**Background**

A consumer brand sells home cleaning appliances and wants a corded window cleaning robot, made for it under contract. Its customers live in flats where the outside of a pane is hard or dangerous to reach. They put the robot on the glass by hand, and it then cleans the pane alone, from one side only. Planned volume is 40,000 a year.

**Goals**

- Clean upright panes, single or double glazed, with a frame or with a bare edge.
- Climb at 100 mm/s or more, also on soapy glass.
- Wet the glass from 85 ml of fluid carried on board, and scrub dried splashes as well as wipe.
- Wipe to within 10 mm of a frame. The patch missed in a corner may be 40 mm square.
- Stay on the pane for at least 20 minutes after the mains fails.
- Let the user change the washable cloths without tools.

**Constraints**

- At most 270 x 270 mm on the glass, 105 mm high, and 1.8 kg empty.
- Supply: the brand's 24 V, 72 W adapter. Its barrel plug is 5.5 x 2.1 mm, with an M8 x 0.75 locking collar.
- A 4 mm safety rope, or its snap hook, must attach. The attachment takes 250 N along the glass or away from it.
- The handhold takes a pull of 105 N away from the glass.
- Damp air and cleaning fluid must not reach the electronics.
- Factory cost: 55 euros at most, without adapter and rope.
- The maker is a plastics moulder with a hand assembly line. Its presses take parts up to about 270 mm across, and nothing may need adjusting or matching on the line.

---

**What the glass has to carry**

At the mass limit, with full tanks, the robot weighs 18.5 N. I allow 14 N for the drag of a wet cloth, so a climb needs about 32.5 N of grip. I assume a friction of 0.75 for rubber on wet glass and 0.45 on soapy glass, both to be tested. Soap decides: 32.5 / 0.45 = 72 N must press the driven surface on to the pane.

Magnets need a second half behind the glass, and the brief gives me one side only. That leaves suction.

**One large chamber, with the drive inside it**

Two spinning suction pads would clean and drive at once. Set on the diagonal of a 270 mm square, they can be 158 mm each. With 25 mm of cloth round each, 108 mm bores remain, 18,300 mm² together. At 2,900 Pa that is 53 N, well short of 72 N.

A square body with one chamber does better. The opening is 153 x 170 mm. Counted to the middle of the seal's lip, the area is about 30,400 mm², and 2,900 Pa gives 88 N. Two rubber tracks run inside the chamber, 122 mm apart, where the glass is under suction and the cloth follows outside them.

**Keeping the load on the tracks**

A cloth fixed to the body would steal that load. It covers about 19,400 mm², so a foam that needs 5 kPa for 1 mm of squeeze would take 97 N, more than the suction gives.

The main cloth therefore hangs on a floating ABS plate with 2 mm of travel. Four springs of 0.4 N/mm, squeezed by 5.8 mm on the glass, press with 9.3 N; the rubber lip brings that to about 10 N. The front mop takes 4.5 N. The tracks keep 73 N: 33 N of grip on soapy glass, against 16.5 N of weight at the built 1.6 kg plus fluid, and 14 N of drag.

**Suction without wetting the board**

A 64 mm closed impeller at 20,000 rpm has a rim speed of 67 m/s, which gives about 2,900 Pa. I expect 3 l/s to leak through the cloth's pile, for about 25 W. A brushless motor carries the impeller directly.

The air is damp, so a duct takes it under the main board to 13 slots in the floor outside the seal. They have about 420 mm² of opening, so it leaves at 7 m/s.

**Tracks that should lock themselves**

Each track needs 30.5 N / 2 x 14.3 mm = 0.22 N m. A spur gearbox would run backward under the hanging weight when power fails, so it would need a brake on each side. That would add cost.

I use a brushed 10 W motor, a single-start brass worm on a 27-tooth acetal wheel, and a 12 to 33 spur pair: 74.25 to 1. The worm's lead angle is 4.8°, so it locks while its friction stays above 0.083. Greased and shaken, that isn't shown: the hold must be tested, and any creep calls for a smaller lead angle. The motor's 16 mN m give about 0.5 N m through a greased worm; I rate the drive at 0.33. At 6,000 rpm the sprocket turns at 81 rpm and moves 90 mm of belt a turn: 121 mm/s.

The last pinion carries 0.33 N m / 11.55 mm = 29 N on its teeth, so it is brass and meets a sintered steel gear. Steel axles run in bronze bushes. A ball bearing between a shoulder and a clip takes the worm's thrust both ways, so nobody sets end play.

The track is a bought T5 belt with a tread vulcanised on. Its cords hold the length on fixed centres, without a tensioner.

**Scrubbing and wetting ahead of the cloth**

A 176 mm mop strip in front slides sideways on four steel rods. An unbalanced motor would be simpler, but its stroke would change with drag. An eccentric of 2 mm fixes the stroke at 4 mm. A small brushed motor geared 5.5 to 1 gives 18 strokes a second. If I allow 15 N of resistance, the mean torque is 15 N x 8 mm / 2π = 19 mN m, against 24 rated.

A pump would add hoses, valves and leaks. Instead, each of two tanks feeds a piezo mesh disc through a 7 mm wick. A felt cross on the tank's floor ends within about 1 mm of the back and side walls and of the cut-off front corner, so fluid can reach the wick whichever way the robot hangs. With the nose down, a little stays behind.

**Frames, bare edges and falls**

Four 16 mm acetal rollers meet the frame. Each turns on a brass sleeve screwed into a steel brace, which spreads a knock into the floor. A sprung probe inside drops 1.6 mm off a bare edge, and its flag enters a light beam. A broken lead or a dead lamp thus reads as an edge.

The rope holds a closed stainless eye. Its shank sits 14 mm deep in the top shell, held from below by an M3 screw and washer. At 250 N straight out, the screw sees 250 / 5 mm² = 50 MPa. The nearest shell screw is 14 mm away. If it took everything, its 5.2 mm of full thread in ABS would see about 5 MPa in shear.

**Plastics, moulds and bought parts**

At 40,000 a year moulds pay, and they need no fitting on the line. Chassis and top shell are single ABS mouldings, 243 mm long at the seam, within the maker's presses. Ribs 9.5 mm deep stiffen the chamber's roof. Track frames, gear cases, blower housing, impeller and mop carrier are PBT with 30% glass, for stiffness. Wheels and rollers are acetal. Bores for bushes in the filled plastic have six fine crush ribs, because a plain press fit could split them.

Motors, battery, sensors, bearings, belts and screws are bought.

**Leads**

The main board carries its sockets in rows, with keyed plugs. Each edge sensor has its own lead. The button's lead comes down the front leg of the handle through a 7 mm hole. A silicone tube joins the chamber to the pressure sensor.

**Building it and opening it**

The mop slide goes into the chassis from below, then its crank and motor from above. Finished track units drop on to foam gaskets, followed by blower, duct, corner parts, battery and board. The top shell arrives with handle, socket, rope eye and tanks. Eight screws from below close it, and a fifth screw for each track unit follows. The floating plate, the cloths and the fill plugs come last.

For service, the cloth peels off its hook tape, and holes in the plate expose all eight shell screws.

**Check against the brief**

- Size: met, 245 x 233 mm and 91.6 mm high with the probes out.
- Mass: met, 1.6 kg empty.
- Speed: the gearing gives 121 mm/s at rated motor speed. The soapy climb isn't proven: it has only 33 N against 30.5 N, on assumed friction, so it must be tested. If the tracks slip, tread or suction must change.
- Fluid: met, about 90 ml to the brim.
- Wiping: met, 5.5 mm from the frame at worst. The missed corner is about 32 x 29 mm, give or take the mop's 2 mm.
- Scrubbing dried splashes: to be tested.
- Single or double glazing, framed or bare: suction needs one side only; edge sensing is to be tested.
- Mains failure: at 1,700 Pa and 13 W the tracks would carry 37 N, or 16.7 N of soapy grip against 16.5 N, with only the cloth's friction in reserve. That is too little above a street, so the blower holds 2,100 Pa: 49 N on the tracks and 22 N of grip, for 13 W x (2,100 / 1,700)^1.5 = 18 W. The 0.65 Ah battery stores 9.6 Wh, which at 90%, with up to 1.7 W more for the 3.3 V rail, gives 26 minutes, and 21 when it has aged to 80%; one of 0.5 Ah would then last only 16. To be tested, also with an aged battery; under 20 minutes, a larger one must go in.
- Cloths without tools: met, both peel off hook tape by hand. Their washing is to be tested.
- Supply: plug and collar fit. Normal work draws about 2.3 A of the 3 A. With the blower at its 2 A ceiling the sum would be about 3.2 A, and 4 A if both tracks stalled at their limit of 0.7 A each. The controller must therefore stop stalled tracks at once, and mop and spray while the blower is at its ceiling, a rule still to be written; that would leave about 2.9 A, to be measured. Above 3 A, the ceiling must drop.
- Rope: 4 mm passes the 5 mm eye. The 250 N are to be tested, as a sideways pull puts about 22 MPa on the ABS at the mouth of the shank's seat.
- Handhold, 105 N: 26 N a screw; the bar is to be pull-tested.
- Damp and fluid: to be tested, and with them the heat of motors and board. The duct laps over the blower's outlet with clearance, and needs a seal there. The floor has no vents beside the seal loop, as they would let damp in. The mop's openings remain, so both boards need lacquer, except on sockets, switch and pressure sensor; it isn't in the model yet.
- Presses and line: presses met, the largest moulding is about 243 mm long. Neither the worm's end play nor the belt's tension has to be set, but the welded impeller's imbalance at 20,000 rpm has yet to be worked out; if it is too large, the wheel must be balanced before it comes to the line.
- Cost: not costed; parts, moulds and labour must be priced against the 55 euros before release. Brushed motors, worms instead of brakes and wicks instead of pumps serve it.

Two more weaknesses stay open. A spin on the spot slides some way down the pane, so the robot turns in arcs, whose own slide must be measured. A worm that runs dry leaves about 0.26 N m, little more than a climb needs, so the grease must prove its life or the motor must grow.

design.py (build123d, millimetres) builds the pieces and their assembly, and ends with product, the parts list, where each made piece names the folder of its shop programs. Its other words: bodies: what moves as one, the first standing still; joins: how the copies of a body hold; joints: a tree, each at 0 in the pose drawn; holds_by: the pair that keeps a setting, or hand, or load; stops: copies that meet at the end of a range; loops: pins that close a linkage; couples: gears, screws, belts and cables; springs: their two ends; cables: drawn only; order: each copy with the way it comes from, and how far; show: about six seconds of the product at work; stands: false if it is held, hung or bolted down; mounted: what a wall, door or bench holds; along: threaded on before the wire is fixed; bends: pressed aside as the other moves; yearly: how many are made in a year; spec: the ratings, loads, sizes and flows of such a product; drives: what moves each axis; tools: tool points with their payload. Part 1 of 4:

FILE: design.py
"""Square window cleaning robot: suction blower, two tracks, two atomisers and a reciprocating front mop."""

from functools import cache
from math import acos, atan2, cos, degrees, hypot, pi, radians, sin, sqrt, tan

from build123d import *


# The robot's own frame: x forward, y to its left, z away from the glass. It hangs upright on the pane, nose to the right.
SIDES = (1, -1)
HANDS = {1: "left", -1: "right"}
CUT = Mode.SUBTRACT
BASE = (Align.CENTER, Align.CENTER, Align.MIN)

# Mouldings and their screws
DRAFT, FINE_DRAFT = 1, 0.6
SHUT_DRAFT = 4  # the edges of windows and notches lean
WALL, THIN, RIB = 2, 1.6, 1.4
INSIDE_R, ROOT_R = 0.8, 0.6  # corners between walls, and the roots of ribs and bosses
OUTSIDE_R = INSIDE_R + THIN
GAP = 0.2  # between mouldings that lie side by side
BOSS, PILOT, CLEAR, PILOT_DEPTH = 6.4, 2.3, 3.3, 8.3  # for thread-forming screws of 2.9
FILLED_PILOT = 2.45  # glass-filled bosses take a wider pilot
SMALL_BOSS, SMALL_PILOT, SMALL_DEPTH = 4.8, 1.75, 5.6  # for those of 2.2
M3_CLEAR = 3.4
PEG = 2.5
PRESS_FIT = 0.99  # seats in unfilled plastic are stretched by one part in a hundred
CRUSH, CRUSH_R, CRUSH_GAP = 0.04, 0.3, 0.04  # glass-filled seats would split: their bore stands clear, and six fine ribs give way

# Body
LENGTH, WIDTH, CORNER_R = 243, 224, 12  # at the seam
BELLY, SEAM, SEAM_GAP = 13, 20, 0.3
FLOOR_T, SHELL_WALL = 2.6, 2.5
SHELL_R = 1.2  # the shell's inside corners
FLOOR = BELLY + FLOOR_T
FLAT_TOP, EDGE_R = 51.5, 2.5
CREST_R, CREST_TOP, CROWN_R, CROWN_BLEND = 102, 59.7, 131.5, 40
COVER_D, COVER_TOP = 198.2, 59
COVER_GAP = 0.55  # room for the scatter of two large mouldings
DECK = COVER_TOP - WALL
CEILING = DECK - SHELL_WALL
COVER_PEGS = [(x, y) for x in (-40, 40) for y in (-80, 80)]
TOWERS = [(x, s * y) for x, y in ((85, 37), (52, 103), (-86, 103), (-107, 49)) for s in SIDES]
TOWER_D, TOWER_BORE, TOWER_TOP = 11, 7.2, 41

# Corners
ROLLER_X, ROLLER_Y, ROLLER_D, ROLLER_LOW, ROLLER_HIGH = 114.5, 108.5, 16, 1.7, 12.7
TURRET_D, TURRET_BORE, TURRET_LOW, TURRET_TOP, TURRET_ROOF = 12.4, 9, 13.3, 26.2, 1.3
SKIRT_X, SKIRT_Y = 104, 100  # beyond these the shell reaches down to the rollers
CORNER_ANGLE = 60  # the line from the body's corner out to the roller
EAR_D, BRACE_T, BRACE_END, SLEEVE_PITCH = 8.4, 1.52, 6, 0.5  # the sleeve screws into a steel brace that lies on the chassis' ear
EAR_TOP = FLOOR + BRACE_T
SLEEVE_SLOT = (1.6, 0.6)  # for the screwdriver
SLEEVE_FLANGE, SLEEVE_JOURNAL, SLEEVE_SHANK, SLEEVE_POCKET, SLEEVE_SEAT = 11, 8.5, 5, 6.5, 9.5
PROBE_D, PROBE_GUIDE, PROBE_NECK, PROBE_DISC, PROBE_SHOULDER = 3, 3.8, 1.2, 6.2, 3
PROBE_HEAD, PROBE_NOSE, PROBE_RAMP = 6.1, 2, 38  # diameter, nose radius and flank of the tip
PROBE_DROP, PROBE_TRAVEL = 1.6, 2.4  # how far it drops off a pane's edge, and its stroke from stop to stop
CLIP_GROOVE, CLIP_T, CLIP_ROOM = 2.3, 0.6, 0.65  # DIN 6799 2.3
SPRING_D, SPRING_WIRE, SPRING_FREE, SPRING_COILS = 5, 0.3, 11, 6
SPRING_FITTED = SLEEVE_SEAT - PROBE_SHOULDER
SENSOR_LOW, SENSOR_T, SENSOR_TAB = 20.3, 2.4, 1.6
BEAM_OFF = 0.9  # the beam passes beside the probe's axis, between its neck and the rim of its flag
SENSOR_TIP, SENSOR_THROAT, SENSOR_SCREW, SENSOR_PEG = (BEAM_OFF + x for x in (-2.55, 2.35, 10.85, 15.85))  # the sensor's sizes count from its beam
SENSOR_BODY = (BEAM_OFF + 3.05, BEAM_OFF + 7.45)
BEAM = SENSOR_LOW + SENSOR_T / 2
FLAG_LOW, PROBE_TOP = BEAM - PROBE_DROP / 2, BEAM + 0.6  # the flag covers the beam in the air, and lies as far above it on the glass

# Handle
HANDLE_SPAN, HANDLE_FOOT, HANDLE_HEAD, HANDLE_TOP = 139.4, 48.4, 21.8, 90
ARCH_FOOT, ARCH_HEAD, ARCH_TOP, ARCH_R, ARCH_BLEND = 119.4, 107, 83.6, 9, 1.4
STRIP_W, STRIP_T = 19.4, 1.6
STRIP_BED = HANDLE_TOP - STRIP_T
HANDLE_WALL, HANDLE_ROOF, STRIP_PEGS = 2.4, ARCH_TOP + WALL, [(-54, 0), (54, 0)]
STRIP_PEG_END = HANDLE_ROOF + 0.8
GATE_AT, GATE_POCKET_D, GATE_FLOOR = (-34, 0), 7, STRIP_BED - 0.8  # the gate lies sunk under the strip, where the bar bends least
GATE_DRILL, GATE_DRILLED, DRILL_POINT = 4, 0.2, 118  # a drill takes its sprue off
LINER_START, LINER_RIB_Y, LINER_RIB_END, LINER_RIB_H = 43, 5, 58.5, 7
BAR_GROOVES, BAR_GROOVE_PITCH, BAR_GROOVE_W = 4, 4.8, 1.9  # they core out the underside of the bar
BUTTON_X, BUTTON_D, BUTTON_FLANGE, BUTTON_TRAVEL = 67.5, 14, 16.4, 0.25
BUTTON_PAD_D, BUTTON_PAD_T, BUTTON_PAD_ROOM = 5, 1.5, 1
HANDLE_SCREWS = [(a * 65.5, b * 16.3) for a in SIDES for b in SIDES]
LEAD_HOLE, LEAD_HOLE_D = (66, 0), 7  # the button's lead comes down the front leg
PCB_T = 1.6
KEY_BOARD_LOW, KEY_SCREWS = 73, [(73.5, s * 10.3) for s in SIDES]
KEY_BOARD_CORNERS = [(60, -11), (68, -11), (71, -13.6), (76, -13.6), (83, -6), (83, 6), (76, 13.6), (71, 13.6), (68, 11), (60, 11)]
TACT_H = 5
STEM_END = KEY_BOARD_LOW + PCB_T + TACT_H + BUTTON_PAD_ROOM

# Fill plugs, tanks and nozzles
FILL_X, FILL_Y, FILL_ANGLE, FILL_SPAN, FILL_TOP = 91.5, 67.6, 53.5, 19.5, 56
FILL_RING, NECK_W, RECESS_W, PLUG_W, PLUG_T = 21.4, 16.8, 13.4, 12.8, 2
TAB_AT, TAB_D, BUNG_AT, DIMPLE_D = 10.6, 9.6, 4, 7
FILL_HOLE, TETHER_AT, TETHER_D = 9, -6, 3
TANK_X, TANK_Y, TANK_LOW, TANK_TRAY, TANK_RIM, TANK_R = (62, 111.5), (50, 104), 24.5, 42.6, 47.4, 4
TANK_DRAFT = 1.5
TANK_POSTS = [(93, 67), (93, 86)]  # they stand under the filler, and take the thumb that presses the plug in
TANK_LUGS = [(72, 45), (57, 91)]
VENT_AT, VENT_HOLE, VENT_D, VENT_T = (71, 61), 2, 8, 0.3  # lets air into a tank as it empties
INSERT_Y, INSERT_W, INSERT_TOP, INSERT_R, INSERT_TONGUE = 48.7, 42.5, 38, 3, (29.3, 57)
INSERT_FACE, INSERT_STEP, INSERT_BACK, INSERT_LAP = 121.2, 118.6, 117.2, 2
NOZZLE_Y, NOZZLE_Z, NOZZLE_D, NOZZLE_SLANT, NOZZLE_DIP = 44.2, 24.6, 17.2, 52, 30
NOZZLE_SHIFT = 2.4  # both inserts sit this far to the left
NOZZLE_DEPTH, NOZZLE_FLOOR, NOZZLE_MOUTH, NOZZLE_PILOT = 16.5, 1.3, 12, (16, 0.8)  # depths are measured along the jet
DISC_D, DISC_RING, DISC_T, DISC_SQUEEZE = 16.4, 3, 0.6, 0.4  # a 13.8 mm mesh disc in its silicone ring
DISC_DEPTH = NOZZLE_DEPTH + NOZZLE_PILOT[1]
WICK_D, WICK_L, HOLDER_D, HOLDER_LEG = 7, 17.5, 9.8, 4
WICK_DEPTH = DISC_DEPTH + (DISC_RING + DISC_T) / 2
PORT_DEPTH, PORT_D, PORT_FLANGE = 27, 12, 14  # the slanting corner of a tank, and its hole for the wick's holder
FELT_T, FELT_W, FELT_R, FELT_X, FELT_Y = 10, 12, 1, 75, 66

# Rear: DC inlet, rope anchor and battery switch
SOCKET_AT, SOCKET_D, SOCKET_TOP, SPOT_D, SPOT_FLOOR = (-93.2, 72), 8, 55.8, 14.2, 51.5
SOCKET_PITCH, SPOT_NOTCH = 0.75, (4, 12)  # M8 x 0.75 for the plug's locking collar; width and reach of the notch beside it
SOCKET_SEAT, SOCKET_EARS, SOCKET_ANGLE = 46, 22, 52
NOTCH_Y, NOTCH_W, NOTCH_END, NOTCH_FLOOR, NOTCH_T = -60.7, 12.8, -110.3, 40, 2.8
ANCHOR_X, ANCHOR_D, ANCHOR_FOOT = -115, 8.8, 0.8
EYE_HOLE, EYE_T, EYE_H, EYE_EDGE = 5, 3, 4.8, 0.5
ANCHOR_SHANK, ANCHOR_BOSS, ANCHOR_LOW, ANCHOR_TAPPED = 5, 9, 26, 7
SLOT_W, SLOT_LOW = 8, 16.5
SWITCH_L, SWITCH_W, SWITCH_H, SWITCH_X, SWITCH_Z = 8.6, 4.4, 4.5, -118.9, 18.2
SWITCH_LEVER = 3.2  # it stands 0.6 out of the wall, and 0.4 inside the rollers

# Cloths and pad plate
CLOTH_T, CLOTH_X, CLOTH_W, CLOTH_NOTCH, PAD_R = 9, (-120.6, 91), 222, (-102, 94.5), 4
PLATE_LOW, PLATE_TOP, CARRIER_TOP = 8, 10, 10.4
PAD_TRAVEL, PAD_PROUD = 2, CLOTH_T - PLATE_LOW  # the pad plate floats; off the glass its cloth stands half of that proud of the tracks
CHAMBER_X, CHAMBER_L, CHAMBER_W, CHAMBER_R = -15, 153, 170, 8  # the opening that the blower empties
COLLAR_T, COLLAR_LOW = 1.4, 1.2  # the plate's collar covers the cloth's inner edge down to its pile
SEAL_T, SEAL_ROOT, SEAL_TIP, SEAL_PRESS = 0.9, (0.5, 3.5), 10, 0.4  # a lip from the plate to the chassis, measured from the chamber's edge
PAD_POSTS = [(x, s * 76) for x in (-110, 80) for s in SIDES]
POST_D, POST_PLAY, POST_HEAD, CUP_D, POCKET_D, POCKET_TOP = 6, 0.6, 8, 11.6, 12.8, 21.8
CUP_TOP = BELLY + THIN
PAD_SPRING_D, PAD_SPRING_WIRE, PAD_SPRING_FREE, PAD_SPRING_COILS = 8.2, 0.5, 12, 3  # 0.4 N/mm
PAD_SPRING_FITTED = POCKET_TOP - CUP_TOP
TAPE_L, TAPE_W, TAPE_T, TAPE_PITCH, TAPE_OFF = 60, 8, 0.4, 80, 6.5
ROOF_RIB, ROOF_RIBS_X, ROOF_RIBS_Y = 1.8, (-47, -23, 23), (21, 40)  # they carry the vacuum's load to the track screws

# Mop
MOP_X, MOP_L, MOP_R = (93, 118.8), 176, 2.5
THROW, CRANK_X, CRANK_LOW, CRANK_FACE = 2, 101, 16.6, 5
MOP_MODULE, MOP_PINION, MOP_GEAR = 0.5, 12, 66
MOP_MOTOR_X = CRANK_X - MOP_MODULE * (MOP_PINION + MOP_GEAR) / 2
BEARING_BORE, BEARING_D, BEARING_W = 4, 9, 4  # 684
ROD_D, ROD_L, ROD_X, ROD_PITCH, ROD_Y, ROD_Z = 3, 22, 108.5, 10, 76, 18.9
LUGS = ((64.6, 68), (84, 87.6))  # the inner and the outer lug, along y
ROD_KNURL, ROD_LEAD_IN, GUIDE_NOSE = 3, (3.8, 0.6), 10.7
ROD_SEAT, GUIDE_L, GUIDE_SCREW_X, GUIDE_PEG_Y = ROD_D - 0.01, 9, 96.4, 6.5  # the knurl holds a rod, so its seat is hardly stretched
MOUNT = FLOOR + 8  # top of the bosses that carry the bracket
BRACKET_SCREWS = [(CRANK_X, 21.5), (CRANK_X, -21.5), (77, -19)]
SPINDLE_D, SPINDLE_L, SPINDLE_LOW, SPINDLE_TOWER = 4, 18, 18.3, 12
PINION_FLAT_L = 4.5

# Track units, in whose frame x runs from the idler to the sprocket, y is the height over the glass and z points outboard
TRACK_Y, AXLE_H = 61, 16.5
BELT_W, BELT_PITCH, BELT_TEETH, WHEEL_TEETH, BELT_TOOTH, BELT_BACK, TREAD_DEPTH = 18, 5, 54, 18, 1.2, 1, 0.8  # T5
BELT_STRETCH = 0.3  # of its cords as fitted, which gives about 20 N of tension
WHEELBASE = ((BELT_TEETH - WHEEL_TEETH) * BELT_PITCH + BELT_STRETCH) / 2
WHEEL_R, WHEEL_W, WHEEL_FLANGE_R, WHEEL_STUB = 13.85, 18.6, 15.2, 6.4
BELT_R = WHEEL_R + 0.05  # the land between its teeth
WELL, WELL_R, WELL_LOW = 11.3, 17.4, 3.5  # half width, radius and lower edge of the room round the belt
WELL_OUT = WELL + WALL
SKID_GAP = 0.4  # so that the wheels carry the load
GASKET_T, SHELF_LOW = 2, FLOOR + 1.3
WINDOW_L, WINDOW_Z, WINDOW_R, GASKET_W = 131, (-17, 23), 0.5, 3.2
TRACK_SCREWS = [(a * 72.2, b * 6) for a in SIDES for b in SIDES]
SHELF_JOINT, TONGUE_X, DRUM_GAP = 63.4, (16, 27), 0.7  # tongues of the gasket close both joints between the gear case and the frame's shelf
LEDGE_START, LEDGE_GAP, LEDGE_SCREW = -6, 0.6, (0, 19)  # ledges of the floor carry them, and a fifth screw holds the floor up to the gasket
LEDGE_SEAT = 8.7  # its head stands low on a boss, where the driver's jaws clear the frame's wall
SIDE_SCREWS, SIDE_BOSS = [(-20, 23), (6, 23)], 9
AXLE_D, AXLE_TIP, AXLE_FLAT = 4, 3, 1.55
BUSH_L, BUSH_D, SMALL_BUSH_D = 4, 8, 6
SPUR_MODULE, PINION_TEETH, GEAR_TEETH, PINION_SHIFT = 0.7, 12, 33, 0.3
GEAR_Z, WHEEL_Z = (15.7, 20.2), (24.6, 30.6)
WORM_MODULE, WORM_TEETH, WORM_D, WORM_L, WORM_BORE, WORM_ROOT_GAP = 0.6, 27, 7.2, 12, 2.36, 0.42
WORM_HUB_D, WORM_START, GRUB_D, GRUB_AT, TRACK_SHAFT_FLAT = 5.6, -10, 2, -8.1, 0.95  # a set screw in the hub bears on a flat of the shaft
WORM_COLLAR_D, WORM_SHOULDER, WORM_TAIL, WORM_GROOVE, WORM_GROOVE_W = 5.2, 9, 1.6, 3.2, 0.7  # its far end runs in a 684 bearing, between a shoulder and a clip DIN 6799 3.2
WORM_END, WORM_DRILLED, WORM_EDGE = WORM_SHOULDER + BEARING_W + WORM_TAIL, 10, 0.3
WORM_LEAD, WORM_ANGLE = pi * WORM_MODULE, degrees(atan2(WORM_MODULE, WORM_D))
CLUSTER_H = 28.2
CLUSTER_X = WHEELBASE / 2 - sqrt((SPUR_MODULE * (PINION_TEETH + GEAR_TEETH) / 2) ** 2 - (CLUSTER_H - AXLE_H) ** 2)
WORM_H, WORM_Z = CLUSTER_H + (WORM_MODULE * WORM_TEETH + WORM_D) / 2, sum(WHEEL_Z) / 2
MOTOR_X, MOTOR_WALL, MOTOR_WALL_H = 21, 2.5, (32, 47.6)
THRUST_X = CLUSTER_X + WORM_SHOULDER + BEARING_W / 2
CASE_END, CASE_DEEP, CASE_SHALLOW, CASE_R, CASE_WALL, CASE_EARS = 51.6, 40.6, 22.5, 14.5, 1.8, (8, 59.4)
CASE_EDGE_R, CASE_GAP = 2.2, 0.15
CASE_SCREWS, CASE_PEGS = [(55.6, 41.5), (16.6, 22.5)], [(54.8, 35.6), (10.8, 22.5)]
CLUSTER_PIN_D, CLUSTER_PIN_L, CLUSTER_PIN_FLOOR = 3, 26, 0.9
PINION_Z, PINION_BORE, PINION_LEAD_IN = (GEAR_Z[0] - 0.5, WHEEL_Z[1]), CLUSTER_PIN_D + 0.03, 0.4
MOTOR_D, MOTOR_BOSS, MOTOR_HOLES, MOTOR_SHAFT, SHAFT_FLAT, MOP_MOTOR_L = 24.4, 6.4, 17, 2, 0.8, 25  # the mop's motor has the face of the 370
TRACK_MOTOR_D, TRACK_MOTOR_L, TRACK_MOTOR_BOSS, TRACK_MOTOR_HOLES, TRACK_MOTOR_THREAD, TRACK_SHAFT, TRACK_SHAFT_L = 27.7, 47, 10, 16, 2.5, 2.3, 12  # the 395
TRACK_MOTOR_CLEAR = 2.9

# Blower
IMPELLER_D, EYE_D, BLADES, BLADE_H, BLADE_T, BLADE_SWEEP, BLADE_SINK = 64, 26, 9, 6, 1.4, 55, 0.4
VOLUTE_LOW, VOLUTE_TOP, VOLUTE_R, TONGUE_ANGLE = 19.5, 34.5, (34.5, 41.5), 135
DUCT_KNEE, DUCT_END, DUCT_SIDE = -12, -36, 38.6  # where the outlet's outer wall turns in, and where it ends
EXHAUST_HALF, EXHAUST_BACK, EXHAUST_ROOF, EXHAUST_RAMP = 33.2, -117, 25.8, (-38.5, -47.5)  # a duct leads the air under the board to slots in the floor
EXHAUST_BEND_R, EXHAUST_LAP = 3, 2.8
EXHAUST_SIDE = [(-48, 3), (-96, -EXHAUST_HALF)]
SHROUD_LOW = VOLUTE_LOW + WALL + 0.8
BLADE_LOW = SHROUD_LOW + RIB
INLET_D, INLET_SEAL = 30.4, (33, 43, 4)
VOLUTE_EARS, VOLUTE_BOSSES = [(36, 31), (35, -30), (-31, -31)], (60, 180, 300)
FAN_D, FAN_HOLES, FAN_SHAFT, FAN_TOP = 35, 26, 3, 53
HUB_LOW, HUB_SHOULDER, FAN_FLAT = BLADE_LOW + 1, BLADE_LOW + 8, 1.2  # the impeller sits on a flat, between its end and a clip
FAN_CLIP_LOW = HUB_LOW - CLIP_ROOM - 0.15
GUARD_R, GUARD_TOP, GUARD_SLOT = 19.5, 53.7, 8

# Battery and main board
PACK_X, PACK_SIZE, PACK_PAD, PACK_PAD_T = 56.5, (22, 52, 31), (18, 28), 4
BOARD_X, BOARD_W, BOARD_LOW = (-115, -46), 84, EXHAUST_ROOF + 2.8
BOARD_SCREWS = [(x, s * 37) for x in (-111, -50) for s in SIDES]
SOUNDER_AT, SOUNDER_D, SOUNDER_H = (97, 102), 9, 4  # beyond the pad plate and the mop, where the floor is open to the air
NIPPLE_AT, PRESSURE_PORT = (-41, -17.5), (-101, -17.5)
EDGE_ROW, FRONT_ROW, PLUG_H, BATTERY_PLUG_H = 37.5, -50.5, 6, 11  # the board's sockets stand in rows; a plug ends this high over the board
SOCKETS = {"supply": (-102, EDGE_ROW), "switch": (-102, -EDGE_ROW), "mop": (FRONT_ROW, 26), "blower": (FRONT_ROW, 10), "key": (FRONT_ROW, -8), "battery": (FRONT_ROW - 1.4, -26), "sounder": (-73.6, 14.2),
           **{f"{hand} {name}": (x, s * EDGE_ROW) for s, hand in HANDS.items() for name, x in (("rear edge", -92), ("track", -79.5), ("atomiser", -68), ("front edge", -59))}}


def level(z):
    return Plane.XY.offset(z)


def polar(r, angle):
    return r * cos(radians(angle)), r * sin(radians(angle))


def lean(height, draft=DRAFT):
    return abs(height) * tan(radians(draft))


def mirrored(points):
    return [(x, s * y) for x, y in points for s in SIDES]


def posts(points, d, z0, z1, draft=FINE_DRAFT, mode=Mode.ADD):
    """Round posts of diameter d at z0, which narrow toward z1."""
    ends = (d / 2, d / 2 - lean(z1 - z0, draft))
    with Locations(*[(x, y, min(z0, z1)) for x, y in points]):
        if draft:
            Cone(*(ends if z1 > z0 else ends[::-1]), abs(z1 - z0), align=BASE, mode=mode)
        else:
            Cylinder(d / 2, abs(z1 - z0), align=BASE, mode=mode)


def holes(points, d, z0, z1, draft=0):
    posts(points, d, z0, z1, draft, CUT)


def pilots(points, z0, z1, d=PILOT):
    """Blind holes for thread-forming screws, open at z0."""
    holes(points, d, z0, z1, FINE_DRAFT)


def lead_in(points, d, z, way, depth=0.5, angle=45):
    """A chamfer at the mouth of holes that start at z and run up (1) or down (-1)."""
    holes(points, d + 2 * lean(depth, angle), z, z + way * depth, angle)


def ribbed_bore(d):
    """The section of a seat in glass-filled plastic."""
    with BuildSketch() as outline:
        Circle(d / 2 + CRUSH_GAP)
        with PolarLocations(d / 2 - CRUSH + CRUSH_R, 6):
            Circle(CRUSH_R, mode=CUT)
    return outline.sketch


def seats(points, d, z, way, filled=False):
    """Press seats for bushes of diameter d, each with a lead-in and a shoulder; a hub or rib in front keeps the bush in."""
    if filled:
        for x, y in points:
            extrude(Pos(x, y, z) * ribbed_bore(d), BUSH_L, dir=(0, 0, way), mode=CUT)
    else:
        holes(points, d * PRESS_FIT, z, z + way * BUSH_L)
    lead_in(points, d * PRESS_FIT - 0.1 * filled, z, way, 1.1, 15)


def waisted_bore(outline, z0, z1):
    """A long bore from two core pins that meet half way, where it has the outline's size."""
    extrude(level((z0 + z1) / 2) * outline, (z1 - z0) / 2, both=True, taper=-FINE_DRAFT, mode=CUT)


def between(xs, ys, radius=0, mode=Mode.ADD):
    """A rectangle from one x to the other and one y to the other."""
    with Locations((sum(xs) / 2, sum(ys) / 2)):
        if radius:
            RectangleRounded(abs(xs[1] - xs[0]), abs(ys[1] - ys[0]), radius, mode=mode)
        else:
            Rectangle(abs(xs[1] - xs[0]), abs(ys[1] - ys[0]), mode=mode)


def turned(profile, mode=Mode.ADD):
    """Revolves a profile of (radius, z) about z."""
    with BuildSketch(Plane.XZ) as section:
        Polygon(*profile, align=None)
    revolve(section.sketch, Axis.Z, mode=mode)


def roots(part, z):
    """The inside corners where walls, ribs and bosses rise from a face that lies in the level z."""
    floors = part.faces().filter_by(Plane.XY).filter_by_position(Axis.Z, z - 0.01, z + 0.01)
    return ShapeList(edge for floor in floors for edge in floor.edges()
                     if part.is_inside(edge @ 0.5 + (floor.normal_at() + (edge % 0.5).cross(floor.normal_at())) * 0.05))


def gear_outline(module, teeth, shift=0.0, backlash=0.06):
    """Involute teeth of 20 degrees, the first on +x, each thinned by backlash."""
    pitch = module * teeth / 2
    base, root, tip = pitch * cos(radians(20)), pitch - (1.25 - shift) * module, pitch + (1 + shift) * module
    roll = lambda r: tan(acos(base / r)) - acos(base / r)
    half = lambda r: degrees((module * (pi / 2 + 2 * shift * tan(radians(20))) - backlash) / (2 * pitch) + roll(pitch) - roll(max(r, base)))
    start = max(root, base)
    at = lambda r, side, k=0: polar(r, 360 * k / teeth + side * half(r))
    with BuildLine() as tooth:
        for side in SIDES:
            ThreePointArc(at(start, side), at((start + tip) / 2, side), at(tip, side))
            if start > root:
                Line(at(root, side), at(start, side))
        Line(at(tip, -1), at(tip, 1))
        Line(at(root, 1), at(root, -1, 1))
    with BuildSketch() as outline:
        make_face([edge.rotate(Axis.Z, 360 * k / teeth) for k in range(teeth) for edge in tooth.edges()])
    return outline.sketch


def d_outline(d, flat=AXLE_FLAT):
    """A shaft's section: round, with one flat toward +y."""
    with BuildSketch() as outline:
        Circle(d / 2)
        between((-d, d), (flat, d), mode=CUT)
    return outline.sketch


def bore_flat(d, flat, z0, z1):
    """Fills the +y side of a bore, to match a shaft's flat."""
    with Locations((0, flat, z0)):
        Box(d, d / 2 - flat + 0.2, z1 - z0, align=(Align.CENTER, Align.MIN, Align.MIN))


def crown_height(x, y):
    return max(FLAT_TOP, CREST_TOP - (CREST_TOP - FLAT_TOP) * (hypot(x, y) - CREST_R) / (CROWN_R - CREST_R))


def under_shell(x, y):
    return CEILING if hypot(x, y) < CREST_R else crown_height(x, y) - SHELL_WALL


# Places in the robot's frame
CORNERS = [Location((a * ROLLER_X, b * ROLLER_Y), degrees(atan2(-b * sin(radians(CORNER_ANGLE)), -a * cos(radians(CORNER_ANGLE))))) for a in SIDES for b in SIDES]  # x points inward
FILLS = {1: Location((FILL_X, FILL_Y), -FILL_ANGLE), -1: Location((FILL_X, -FILL_Y), 180 + FILL_ANGLE)}  # x points to the plug's tab
UNITS = {s: Plane((CHAMBER_X, s * TRACK_Y, 0), x_dir=(-s, 0, 0), z_dir=(0, s, 0)).location for s in SIDES}
SOCKET = Location(SOCKET_AT, SOCKET_ANGLE)
PLATE_TAPES = [place for a in SIDES for b in SIDES for place in (
    Pos(CHAMBER_X + a * (CHAMBER_L / 2 + TAPE_OFF), b * TAPE_PITCH / 2), Location((CHAMBER_X + a * TAPE_PITCH / 2, b * (CHAMBER_W / 2 + TAPE_OFF)), 90))]
MOP_TAPES = [Pos(sum(MOP_X) / 2, s * (TAPE_L / 2 + 8)) for s in SIDES]


def spots(places, *points):
    return [tuple((place * Pos(*point)).position)[:2] for place in places for point in points]


def jet(side):
    """The way a nozzle sprays: forward, inward and toward the glass."""
    forward, aside = polar(1, NOZZLE_SLANT)
    inward, down = polar(aside, NOZZLE_DIP)
    return Vector(forward, -side * inward, -down)


def nozzle(side, depth=0):
    """A plane across the nozzle's bore, so far behind the wall, with x toward the robot's side."""
    out = Vector(0, side, 0)
    return Plane(Vector(INSERT_FACE, side * NOZZLE_Y + NOZZLE_SHIFT, NOZZLE_Z) - jet(side) * depth, x_dir=out - jet(side) * out.dot(jet(side)), z_dir=jet(side))


def insert_frame(side):
    """A nozzle insert's own frame: z along the jet, x downward in the front wall."""
    return Plane(nozzle(side).origin, x_dir=jet(side).cross(Vector(-side, 0, 0)), z_dir=jet(side)).location


ROLLERS = spots(CORNERS, (0, 0))
MOUTH_Y = polar(VOLUTE_R[0], TONGUE_ANGLE)[1]  # the inner side of the blower's outlet
SOCKET_SCREWS = spots([SOCKET], (SOCKET_EARS / 2, 0), (-SOCKET_EARS / 2, 0))
TRACK_BOSSES = spots(UNITS.values(), *[(x, 0, z) for x, z in TRACK_SCREWS])
LEDGE_SCREWS = spots(UNITS.values(), (LEDGE_SCREW[0], 0, LEDGE_SCREW[1]))


def body_outline(inset=0.0, mode=Mode.ADD):
    RectangleRounded(LENGTH - 2 * inset, WIDTH - 2 * inset, CORNER_R - inset, mode=mode)


def insert_outline(side, grow=0.0):
    """The window of a nozzle insert, seen from the front: sketch x is the robot's y, sketch y its z."""
    low, high = SEAM - 8, INSERT_TOP + grow
    half = lambda z: INSERT_W / 2 + grow - (z - SEAM) * tan(radians(SHUT_DRAFT))
    with BuildSketch() as outline:
        with Locations((side * INSERT_Y + NOZZLE_SHIFT, 0)):
            Polygon((-half(low), low), (half(low), low), (half(high), high), (-half(high), high), align=None)
        fillet(outline.vertices().group_by(Axis.Y)[-1], INSERT_R + grow)
    return outline.sketch


def below_seam(reach):
    """The cross of room under the shell's edge, between its four corner skirts."""
    spread = lean(SEAM - 10, SHUT_DRAFT)
    with BuildPart() as cross:
        for size in ((2 * reach, 2 * (SKIRT_Y + spread)), (2 * (SKIRT_X + spread), 2 * reach)):
            with BuildSketch(level(10)):
                Rectangle(*size)
            extrude(amount=SEAM - 10, taper=SHUT_DRAFT)
    return cross.part


def on_shoulder(edge, inset=0.0):
    """Whether an edge runs where the shell's wall meets its top."""
    return all(p.Z > FLAT_TOP - inset - 1 and max(abs(p.X) - LENGTH / 2, abs(p.Y) - WIDTH / 2) > -CORNER_R / 2 - inset for p in edge.positions((0, 0.25, 0.5, 0.75, 1)))


def notch_outline(grow=0.0):
    with Locations((NOTCH_END - 15, NOTCH_Y)):
        SlotOverall(30 + 2 * grow, NOTCH_W + 2 * grow)


@cache
def shell_room(wall=SHELL_WALL):
    """The room under the top shell, that far inside its skin."""
    with BuildPart() as room:
        with BuildSketch(level(SEAM - 10)):
            body_outline(wall - lean(10))
        extrude(amount=55, taper=DRAFT)
        with BuildSketch(Plane.XZ) as crown:
            step = COVER_D / 2 + COVER_GAP + 0.8 * wall  # the cover's recess has a thinner rim, so that the crest does not sink
            Polygon((0, 0), (180, 0), (180, FLAT_TOP - wall), (CROWN_R - 0.3, FLAT_TOP - wall), (step + 0.3, CREST_TOP - wall + 0.1), (step, DECK - wall), (0, DECK - wall), align=None)
            fillet(crown.vertices().filter_by(lambda v: abs(v.X - CROWN_R) < 1), CROWN_BLEND)
            fillet(crown.vertices().filter_by(lambda v: abs(v.X - step) < 1), SHELL_R)
        revolve(axis=Axis.Z, mode=Mode.INTERSECT)
        fillet(room.edges().filter_by(lambda e: on_shoulder(e, wall)), SHELL_R)
        with BuildSketch(level(CREST_TOP)):  # the wall steps down under the fill rings, the socket's dish and the rope's notch
            with Locations(*FILLS.values()):
                SlotCenterToCenter(FILL_SPAN, FILL_RING + 2 * wall + 1)
        extrude(amount=FILL_TOP - wall - CREST_TOP, taper=SHUT_DRAFT, mode=CUT)
        fillet(room.edges(Select.NEW), INSIDE_R)
        posts([SOCKET_AT], SPOT_D + 2 * wall + 2, CREST_TOP, SPOT_FLOOR - wall, 15, CUT)
        fillet(room.edges(Select.NEW), INSIDE_R)
        with BuildSketch(level(CREST_TOP)):
            notch_outline(wall + 0.3)
        extrude(amount=NOTCH_FLOOR - NOTCH_T * wall / SHELL_WALL - CREST_TOP, taper=DRAFT, mode=CUT)
        fillet(room.edges(Select.NEW), INSIDE_R)
    return room.part


@cache
def make_top_shell():
    with BuildPart() as shell:
        with BuildSketch(level(TURRET_LOW)):
            body_outline(-lean(SEAM - TURRET_LOW))
        extrude(amount=50, taper=DRAFT)
        with BuildSketch(Plane.XZ) as crown:  # flat corners, a shallow crown, and the recess of the round cover
            rim = COVER_D / 2 + COVER_GAP
            Polygon((0, 0), (180, 0), (180, FLAT_TOP), (CROWN_R, FLAT_TOP), (CREST_R, CREST_TOP), (rim + 0.05, COVER_TOP - 0.1), (rim, DECK), (0, DECK), align=None)
            fillet(crown.vertices().filter_by(lambda v: abs(v.X - CROWN_R) < 0.01), CROWN_BLEND)
            fillet(crown.vertices().filter_by(lambda v: abs(v.X - CREST_R) < 0.01), 2)
            fillet(crown.vertices().sort_by_distance((rim, DECK))[0], COVER_GAP - 0.05)
        revolve(axis=Axis.Z, mode=Mode.INTERSECT)
        fillet(shell.edges().filter_by(on_shoulder), EDGE_R)

        with BuildPart(mode=Mode.PRIVATE) as turret:  # over each roller, blended into the wall
            posts([(0, 0)], TURRET_D, TURRET_LOW, TURRET_TOP, DRAFT)
            fillet(turret.edges().group_by(Axis.Z)[-1], 1)
        with Locations(*CORNERS):
            add(turret.part)
        fillet(shell.edges(Select.NEW).filter_by(lambda e: (e @ 0.5).Z > TURRET_LOW + 0.1), 1.2)

        with BuildSketch(level(FILL_TOP - 5)):  # rings round the fill plugs: proud outside, sunk toward the crown
            with Locations(*FILLS.values()):
                SlotCenterToCenter(FILL_SPAN, FILL_RING + 2 * lean(5, 18))
        extrude(amount=5, taper=18)
        with BuildSketch(level(FILL_TOP + 5)):
            with Locations(*FILLS.values()):
                SlotCenterToCenter(FILL_SPAN, FILL_RING - 2 + 2 * lean(5, 20))
        extrude(amount=-5, taper=20, mode=CUT)
        holes([SOCKET_AT], SPOT_D + 2 * lean(8, 25), SPOT_FLOOR + 8, SPOT_FLOOR, 25)
        with BuildSketch(level(CREST_TOP)):  # a shallow notch runs out of the socket's dish
            between((SOCKET_AT[0] - SPOT_NOTCH[0] / 2 - 0.6, SOCKET_AT[0] + SPOT_NOTCH[0] / 2 + 0.6), (SOCKET_AT[1], SOCKET_AT[1] + SPOT_NOTCH[1] + 0.6), 1.5)
        extrude(amount=SPOT_FLOOR + 0.8 - CREST_TOP, taper=5, mode=CUT)
        with BuildSketch(level(CREST_TOP)):
            notch_outline(0.3)
        extrude(amount=NOTCH_FLOOR - CREST_TOP, taper=DRAFT, mode=CUT)

        add(shell_room(), mode=CUT)
        add(below_seam(LENGTH), mode=CUT)
        with BuildSketch(level(TURRET_LOW - 1)):  # room for the probes, open toward the inside
            with Locations(*CORNERS):
                SlotCenterPoint((5, 0), (0, 0), TURRET_BORE + 0.3)
        extrude(amount=TURRET_TOP - TURRET_ROOF - TURRET_LOW + 1, taper=FINE_DRAFT, mode=CUT)
        with BuildSketch(level(FILL_TOP - 8)):
            with Locations(*FILLS.values()):
                SlotCenterToCenter(FILL_SPAN, NECK_W + 2 * GAP + 0.3)
        extrude(amount=9, taper=DRAFT, mode=CUT)

        for side in SIDES:  # windows for the nozzle inserts, with a hooked rib at each end
            extrude(Plane.YZ.offset(INSERT_BACK) * insert_outline(side, GAP), 6, mode=CUT)
            for way in SIDES:
                edge = side * INSERT_Y + NOZZLE_SHIFT + way * (INSERT_W / 2 + INSERT_LAP)
                root = under_shell(LENGTH / 2 - 2, edge) + 1.1
                with BuildSketch(level(root)):
                    between((INSERT_BACK - 2, LENGTH / 2 - 1.8), (edge + way * 0.1, edge + way * 1.9))
                    between((INSERT_BACK - 2, INSERT_BACK - 0.1), (edge - way * 2, edge + way * 1.9))
                extrude(amount=INSERT_TOP - 10 - root, taper=FINE_DRAFT)

        bosses = [(x, y, low) for points, low in ((TOWERS, TOWER_TOP), (mirrored(TANK_LUGS), TANK_RIM)) for x, y in points]
        with BuildPart(mode=Mode.PRIVATE) as blanks:
            for x, y, low in bosses:
                posts([(x, y)], BOSS, under_shell(x, y) + 1.2, low)
        add(blanks.part)
        fillet(shell.edges(Select.NEW), ROOT_R)
        for x, y, low in bosses:
            pilots([(x, y)], low, max(under_shell(x, y), low + PILOT_DEPTH))
        posts(SOCKET_SCREWS, SMALL_BOSS, under_shell(*SOCKET_AT) + 1, SOCKET_SEAT)
        pilots(SOCKET_SCREWS, SOCKET_SEAT, SOCKET_SEAT + SMALL_DEPTH, SMALL_PILOT)
        with BuildSketch(level(CEILING)):  # ribs that press on the battery's pad
            with Locations(*mirrored([(PACK_X - 2, 9)])):
                Rectangle(PACK_SIZE[0] - 6, RIB)
        extrude(amount=FLOOR + PACK_SIZE[2] + 0.7 * PACK_PAD_T - CEILING, taper=FINE_DRAFT)
        fillet(shell.edges(Select.LAST).group_by(Axis.Z)[-1], ROOT_R)
        with BuildSketch(level(CEILING + 1)):  # a rib that keeps the mop spindle's upper bush in its seat
            with Locations((CRANK_X - 1, 0)):
                Rectangle(1.8, BUSH_D + 2)
        extrude(amount=SPINDLE_LOW + SPINDLE_L + 0.8 - CEILING - 1, taper=FINE_DRAFT)
        holes([SOCKET_AT], SOCKET_D + 0.4, SOCKET_SEAT, CREST_TOP)
        rear = SHELL_WALL / 2 - LENGTH / 2
        with BuildSketch(level(NOTCH_FLOOR - 1)):  # the rope anchor's seat
            between((rear, ANCHOR_X), (NOTCH_Y - ANCHOR_BOSS / 2, NOTCH_Y + ANCHOR_BOSS / 2))
            with Locations((ANCHOR_X, NOTCH_Y)):
                Circle(ANCHOR_BOSS / 2)
        extrude(amount=ANCHOR_LOW - NOTCH_FLOOR + 1, taper=FINE_DRAFT)
        with BuildSketch(level(ANCHOR_LOW)):  # two ribs keep the battery switch in its pocket
            for s in SIDES:
                between((rear, SWITCH_X + 1.5), (NOTCH_Y + s * (SWITCH_L / 2 - RIB), NOTCH_Y + s * SWITCH_L / 2))
        extrude(amount=SWITCH_Z + SWITCH_W / 2 + 0.1 - ANCHOR_LOW, taper=FINE_DRAFT)
        holes([(ANCHOR_X, NOTCH_Y)], ANCHOR_SHANK * PRESS_FIT, NOTCH_FLOOR, ANCHOR_LOW)  # the knurl bites in it
        lead_in([(ANCHOR_X, NOTCH_Y)], ANCHOR_SHANK * PRESS_FIT, NOTCH_FLOOR, -1, 0.3)
        holes(HANDLE_SCREWS, CLEAR, CEILING, DECK)
        holes(COVER_PEGS, PEG + 0.6, CEILING, DECK)
        holes([LEAD_HOLE], LEAD_HOLE_D, CEILING, DECK)
    return shell.part


def make_round_cover():
    with BuildPart() as cover:
        posts([(0, 0)], COVER_D, DECK, COVER_TOP, 2)
        fillet(cover.edges().group_by(Axis.Z)[-1], 0.4)
        posts(COVER_PEGS, PEG, DECK, CEILING - 0.8, 3)
        holes(HANDLE_SCREWS, CLEAR, DECK, COVER_TOP)
        holes([LEAD_HOLE], LEAD_HOLE_D, DECK, COVER_TOP)
    return cover.part


def handle_body(inset=0.0, top=HANDLE_TOP):
    slope = (HANDLE_FOOT - HANDLE_HEAD) / 2 / (HANDLE_TOP - COVER_TOP)
    with BuildPart() as body:
        with BuildSketch(level(COVER_TOP)):
            SlotCenterToCenter(HANDLE_SPAN, HANDLE_FOOT - 2 * inset)
        extrude(amount=top - COVER_TOP, taper=degrees(atan2(slope, 1)))
    return body.part


def handle_arch(grow=0.0):
    """The room for the fingers, right through the handle."""
    half = lambda z: grow + (ARCH_FOOT + (ARCH_HEAD - ARCH_FOOT) * (z - COVER_TOP) / (ARCH_TOP - COVER_TOP)) / 2
    low, high = COVER_TOP - 1, ARCH_TOP + grow
    with BuildPart() as arch:
        with BuildSketch(Plane.XZ) as outline:
            Polygon((-half(low), low), (half(low), low), (half(high), high), (-half(high), high), align=None)
            fillet(outline.vertices().group_by(Axis.Y)[-1], ARCH_R + grow)
        extrude(amount=HANDLE_FOOT, both=True)
    return arch.part


def make_handle():
    with BuildPart() as ribs:  # they bed the liners
        with BuildSketch(level(HANDLE_ROOF)):
            with Locations(*mirrored([(0, LINER_RIB_Y)])):
                Rectangle(2 * LINER_RIB_END, WALL)
        extrude(amount=-LINER_RIB_H, taper=FINE_DRAFT)
        add(handle_arch(WALL), mode=CUT)
    with BuildPart() as room:  # the legs are hollow from below
        add(handle_body(HANDLE_WALL, HANDLE_ROOF))
        with BuildSketch(level(HANDLE_ROOF)):
            Rectangle(2 * (LINER_START - GAP), HANDLE_FOOT)
        extrude(amount=COVER_TOP - HANDLE_ROOF, taper=DRAFT, mode=CUT)
        with BuildSketch(level(HANDLE_ROOF)):
            with GridLocations(0, BAR_GROOVE_PITCH, 1, BAR_GROOVES):
                SlotOverall(2 * (LINER_START - HANDLE_WALL), BAR_GROOVE_W)
        extrude(amount=-WALL - 0.5, taper=-2)
        add(ribs.part, mode=CUT)
        posts(HANDLE_SCREWS, BOSS + 0.3, HANDLE_ROOF, COVER_TOP, mode=CUT)
        posts(KEY_SCREWS, SMALL_BOSS + 0.2, HANDLE_ROOF, KEY_BOARD_LOW + PCB_T, mode=CUT)
    with BuildPart() as handle:
        add(handle_body())
        add(handle_arch(), mode=CUT)
        fillet(handle.edges(Select.NEW).filter_by(lambda e: (e @ 0.5).Z > COVER_TOP + 0.1), ARCH_BLEND)
        add(room.part, mode=CUT)
        with BuildSketch(level(STRIP_BED)):
            SlotCenterToCenter(HANDLE_SPAN, STRIP_W + 0.3)
        extrude(amount=STRIP_T, mode=CUT)
        holes([GATE_AT], GATE_POCKET_D, STRIP_BED, GATE_FLOOR, 20)
        holes([GATE_AT], GATE_DRILL, GATE_FLOOR, GATE_FLOOR - GATE_DRILLED)
        with Locations((*GATE_AT, GATE_FLOOR - GATE_DRILLED)):
            Cone(0, GATE_DRILL / 2, lean(GATE_DRILL / 2, 90 - DRILL_POINT / 2), align=(Align.CENTER, Align.CENTER, Align.MAX), mode=CUT)
        holes([(BUTTON_X, 0)], BUTTON_FLANGE + 1.8, HANDLE_ROOF, STRIP_BED)
        holes(STRIP_PEGS, PEG + 0.2, HANDLE_ROOF, STRIP_BED)
        pilots(HANDLE_SCREWS, COVER_TOP, COVER_TOP + 9.6)
        pilots(KEY_SCREWS, KEY_BOARD_LOW + PCB_T, KEY_BOARD_LOW + PCB_T + SMALL_DEPTH, SMALL_PILOT)
    return handle.part


def make_handle_liner():
    """Closes one leg of the handle toward the fingers."""
    with BuildPart() as liner:
        add(handle_arch(WALL))
        add(handle_arch(), mode=CUT)
        add(handle_body(HANDLE_WALL + 0.1), mode=Mode.INTERSECT)
        split(bisect_by=Plane.YZ.offset(LINER_START))
    return liner.part


def make_handle_strip():
    with BuildPart() as strip:
        with BuildSketch(level(STRIP_BED)):
            SlotCenterToCenter(HANDLE_SPAN, STRIP_W)
        extrude(amount=STRIP_T)
        chamfer(strip.edges().group_by(Axis.Z)[-1], 0.2)
        posts(STRIP_PEGS, PEG, STRIP_BED, STRIP_PEG_END, 2)
        holes([(BUTTON_X, 0)], BUTTON_D + 0.5, STRIP_BED, HANDLE_TOP)
    return strip.part


def make_button():
    bed = STRIP_BED
    with BuildPart() as button:
        r, flange = BUTTON_D / 2, BUTTON_FLANGE / 2
        turned([(0, HANDLE_TOP), (r - 0.3, HANDLE_TOP), (r, HANDLE_TOP - 0.3), (r, bed), (flange, bed), (flange, bed - 1.2), (r - 1.4, bed - 1.2), (r - 1.5, bed), (0, bed)])
        with BuildSketch(level(bed)):
            Rectangle(4.4, 1.3)
            Rectangle(1.3, 4.4)
        extrude(amount=STEM_END - bed, taper=FINE_DRAFT)
    return button.part


def make_button_pad():
    """Takes up the scatter between button and switch: it holds the button up with an eighth of the force that works the switch."""
    with BuildPart() as pad:
        posts([(0, 0)], BUTTON_PAD_D, 0, BUTTON_PAD_T, 0)
    return pad.part


def make_fill_plug():
    low = FILL_TOP - PLUG_T
    with BuildPart() as plug:
        with BuildSketch(level(low)) as outline:
            with Locations(((BUNG_AT - FILL_SPAN / 2) / 2, 0)):
                SlotCenterToCenter(BUNG_AT + FILL_SPAN / 2, PLUG_W)
            with Locations((TAB_AT, 0)):
                Circle(TAB_D / 2)
            fillet(outline.vertices().filter_by(lambda v: BUNG_AT + 1 < v.X < TAB_AT), 2)
        extrude(amount=PLUG_T)
        fillet(plug.edges().group_by(Axis.Z)[-1], 0.5)
        holes([(BUNG_AT, 0)], DIMPLE_D + 0.3, FILL_TOP, FILL_TOP - 1.3, 8)
        posts([(BUNG_AT, 0)], FILL_HOLE + 0.6, low, low - 3)
        posts([(BUNG_AT, 0)], FILL_HOLE + 0.5, low - 3, low - 4, 30)
        holes([(BUNG_AT, 0)], FILL_HOLE - 3.4, low - 4, low - 1, 3)
        posts([(TETHER_AT, 0)], TETHER_D + 0.2, low, low - THIN, 0)
        posts([(TETHER_AT, 0)], TETHER_D + 1.2, low - THIN, low - 4, 25)
    return plug.part


def nozzle_insert(side):
    tongue = [side * y + NOZZLE_SHIFT for y in INSERT_TONGUE]
    with BuildPart() as insert:
        for back, front, grow, low in ((INSERT_STEP, INSERT_FACE, 0, SEAM), (INSERT_BACK, INSERT_STEP, INSERT_LAP, SEAM)):
            with BuildSketch(Plane.YZ.offset(back)):
                add(insert_outline(side, grow))
                between((-WIDTH, WIDTH), (0, low), mode=CUT)
                between(tongue, (BELLY, low))
            extrude(amount=front - back)
        with BuildPart(mode=Mode.PRIVATE) as tube:  # carries the atomiser
            with BuildSketch(nozzle(side, -15)):
                Circle(NOZZLE_D / 2 + THIN + 0.3)
            extrude(amount=-15 - NOZZLE_DEPTH, taper=FINE_DRAFT)
            split(bisect_by=Plane.YZ.offset(INSERT_BACK), keep=Keep.BOTTOM)
        add(tube.part)
        with BuildSketch(nozzle(side, -15)):
            Circle(NOZZLE_D / 2 + lean(15, FINE_DRAFT))
        extrude(amount=NOZZLE_FLOOR - 15 - NOZZLE_DEPTH, taper=FINE_DRAFT, mode=CUT)
        with BuildSketch(nozzle(side, NOZZLE_DEPTH)):  # room for the wick's holder, round a pilot that presses on the disc's ring
            Circle(NOZZLE_D / 2 + THIN + 0.4)
        extrude(amount=-8, taper=-DRAFT, mode=CUT)
        with BuildSketch(nozzle(side, NOZZLE_DEPTH)):
            Circle(NOZZLE_PILOT[0] / 2)
        extrude(amount=-NOZZLE_PILOT[1], taper=5)
        with BuildSketch(nozzle(side, NOZZLE_DEPTH)):
            Circle(NOZZLE_MOUTH / 2)
        extrude(amount=NOZZLE_FLOOR + 0.5, both=True, mode=CUT)
    with BuildPart() as upright:
        with Locations(insert_frame(side).inverse()):
            add(insert.part)
    return upright.part


def make_left_nozzle_insert():
    return nozzle_insert(1)


def make_right_nozzle_insert():
    return nozzle_insert(-1)


def tank_lid(side):
    ys = [side * y for y in TANK_Y]
    inset = THIN + 0.15
    with BuildPart() as lid:  # only the rim of the neck is seen
        with BuildSketch(level(TANK_RIM)) as outline:
            between(TANK_X, ys, TANK_R)
        extrude(amount=THIN)
        with BuildSketch(level(TANK_RIM)):  # a tongue that locates it for welding
            offset(outline.sketch_local, -inset)
            offset(outline.sketch_local, -inset - 1, mode=CUT)
        extrude(amount=-1.2)
        for width, z0, z1, mode in ((NECK_W + 0.2, TANK_RIM + THIN, FILL_TOP, Mode.ADD), (RECESS_W, FILL_TOP, FILL_TOP - PLUG_T, CUT), (RECESS_W, TANK_RIM, FILL_TOP - PLUG_T - THIN, CUT)):
            with BuildSketch(level(z0)):
                with Locations(FILLS[side]):
                    SlotCenterToCenter(FILL_SPAN, width)
            extrude(amount=z1 - z0, taper=DRAFT, mode=mode)
        holes(spots([FILLS[side]], (BUNG_AT, 0)), FILL_HOLE, TANK_RIM, FILL_TOP)
        holes(spots([FILLS[side]], (TETHER_AT, 0)), TETHER_D, TANK_RIM, FILL_TOP)
        holes([(VENT_AT[0], side * VENT_AT[1])], VENT_HOLE, TANK_RIM, TANK_RIM + THIN)
    return lid.part


def make_left_tank_lid():
    return tank_lid(1)


def make_right_tank_lid():
    return tank_lid(-1)

def make_roller():
    r, bore, recess, step = ROLLER_D / 2, SLEEVE_JOURNAL / 2 + 0.12, SLEEVE_FLANGE / 2 + 0.3, ROLLER_LOW + 1.1
    with BuildPart() as roller:
        turned([(recess, ROLLER_LOW), (r - 0.12, ROLLER_LOW), (r, ROLLER_HIGH), (bore + 0.1, ROLLER_HIGH), (bore, step), (recess, step)])
        fillet(roller.edges().filter_by(GeomType.CIRCLE).sort_by(SortBy.RADIUS)[-2:], 0.5)
    return roller.part


def pad_corners(inset=0.0):
    """The main cloth is cut back at the rear rollers; the plate behind it reaches a little nearer to them."""
    back, front, side = CLOTH_X[0] + inset, CLOTH_X[1] - inset, CLOTH_W / 2 - inset
    x, y = CLOTH_NOTCH[0] - 4 * inset, CLOTH_NOTCH[1] + 8 * inset
    half = [(back, -y), (x, -y), (x, -side), (front, -side)]
    return half + [(a, -b) for a, b in reversed(half)]


def chamber_outline(grow=0.0, mode=Mode.ADD):
    with Locations((CHAMBER_X, 0)):
        RectangleRounded(CHAMBER_L + 2 * grow, CHAMBER_W + 2 * grow, CHAMBER_R + grow, mode=mode)


def pad_outline(inset=0.0, opening=0.0):
    """A frame round the vacuum chamber."""
    with BuildSketch() as outline:
        Polygon(*pad_corners(inset), align=None)
        fillet(outline.vertices(), PAD_R)
        chamber_outline(opening, CUT)
    return outline.sketch


CLOTH_OPENING = COLLAR_T + GAP


def make_main_cloth():
    """2 mm of microfibre on 7 of closed-cell foam, so that air passes only through the pile."""
    with BuildPart() as cloth:
        extrude(pad_outline(0, CLOTH_OPENING), CLOTH_T)
    return cloth.part


def make_mop_cloth():
    """Microfibre on soft open-cell foam, which need not seal: 1 mm of squeeze takes 1 kPa, or 4.5 N."""
    with BuildPart() as cloth:
        with BuildSketch():
            between(MOP_X, (-MOP_L / 2, MOP_L / 2), MOP_R)
        extrude(amount=CLOTH_T)
    return cloth.part


# Chassis, pad plate and seals
def window_corners(start, reach):
    """The window of a track unit, with its sprocket toward -x. Its outboard edge steps in on both sides of the gear case's drum."""
    end, drum, (inboard, outboard) = WINDOW_L / 2, WHEELBASE / 2 + CASE_R + DRUM_GAP, WINDOW_Z
    return [(-end, inboard), (end, inboard), (end, outboard), (-start, outboard), (-start, reach), (-TONGUE_X[1], reach), (-TONGUE_X[1], outboard),
            (-drum, outboard), (-drum, reach), (-end, reach)]


def window_outline(start, reach):
    with BuildSketch() as outline:
        Polygon(*window_corners(start, reach), align=None)
        fillet(outline.vertices(), WINDOW_R)
    return outline.sketch


GUIDE_SCREWS = mirrored([(GUIDE_SCREW_X, ROD_Y)])
BRACE_SCREWS, BRACE_PILOT = spots(CORNERS, (SENSOR_SCREW, 0)), 7
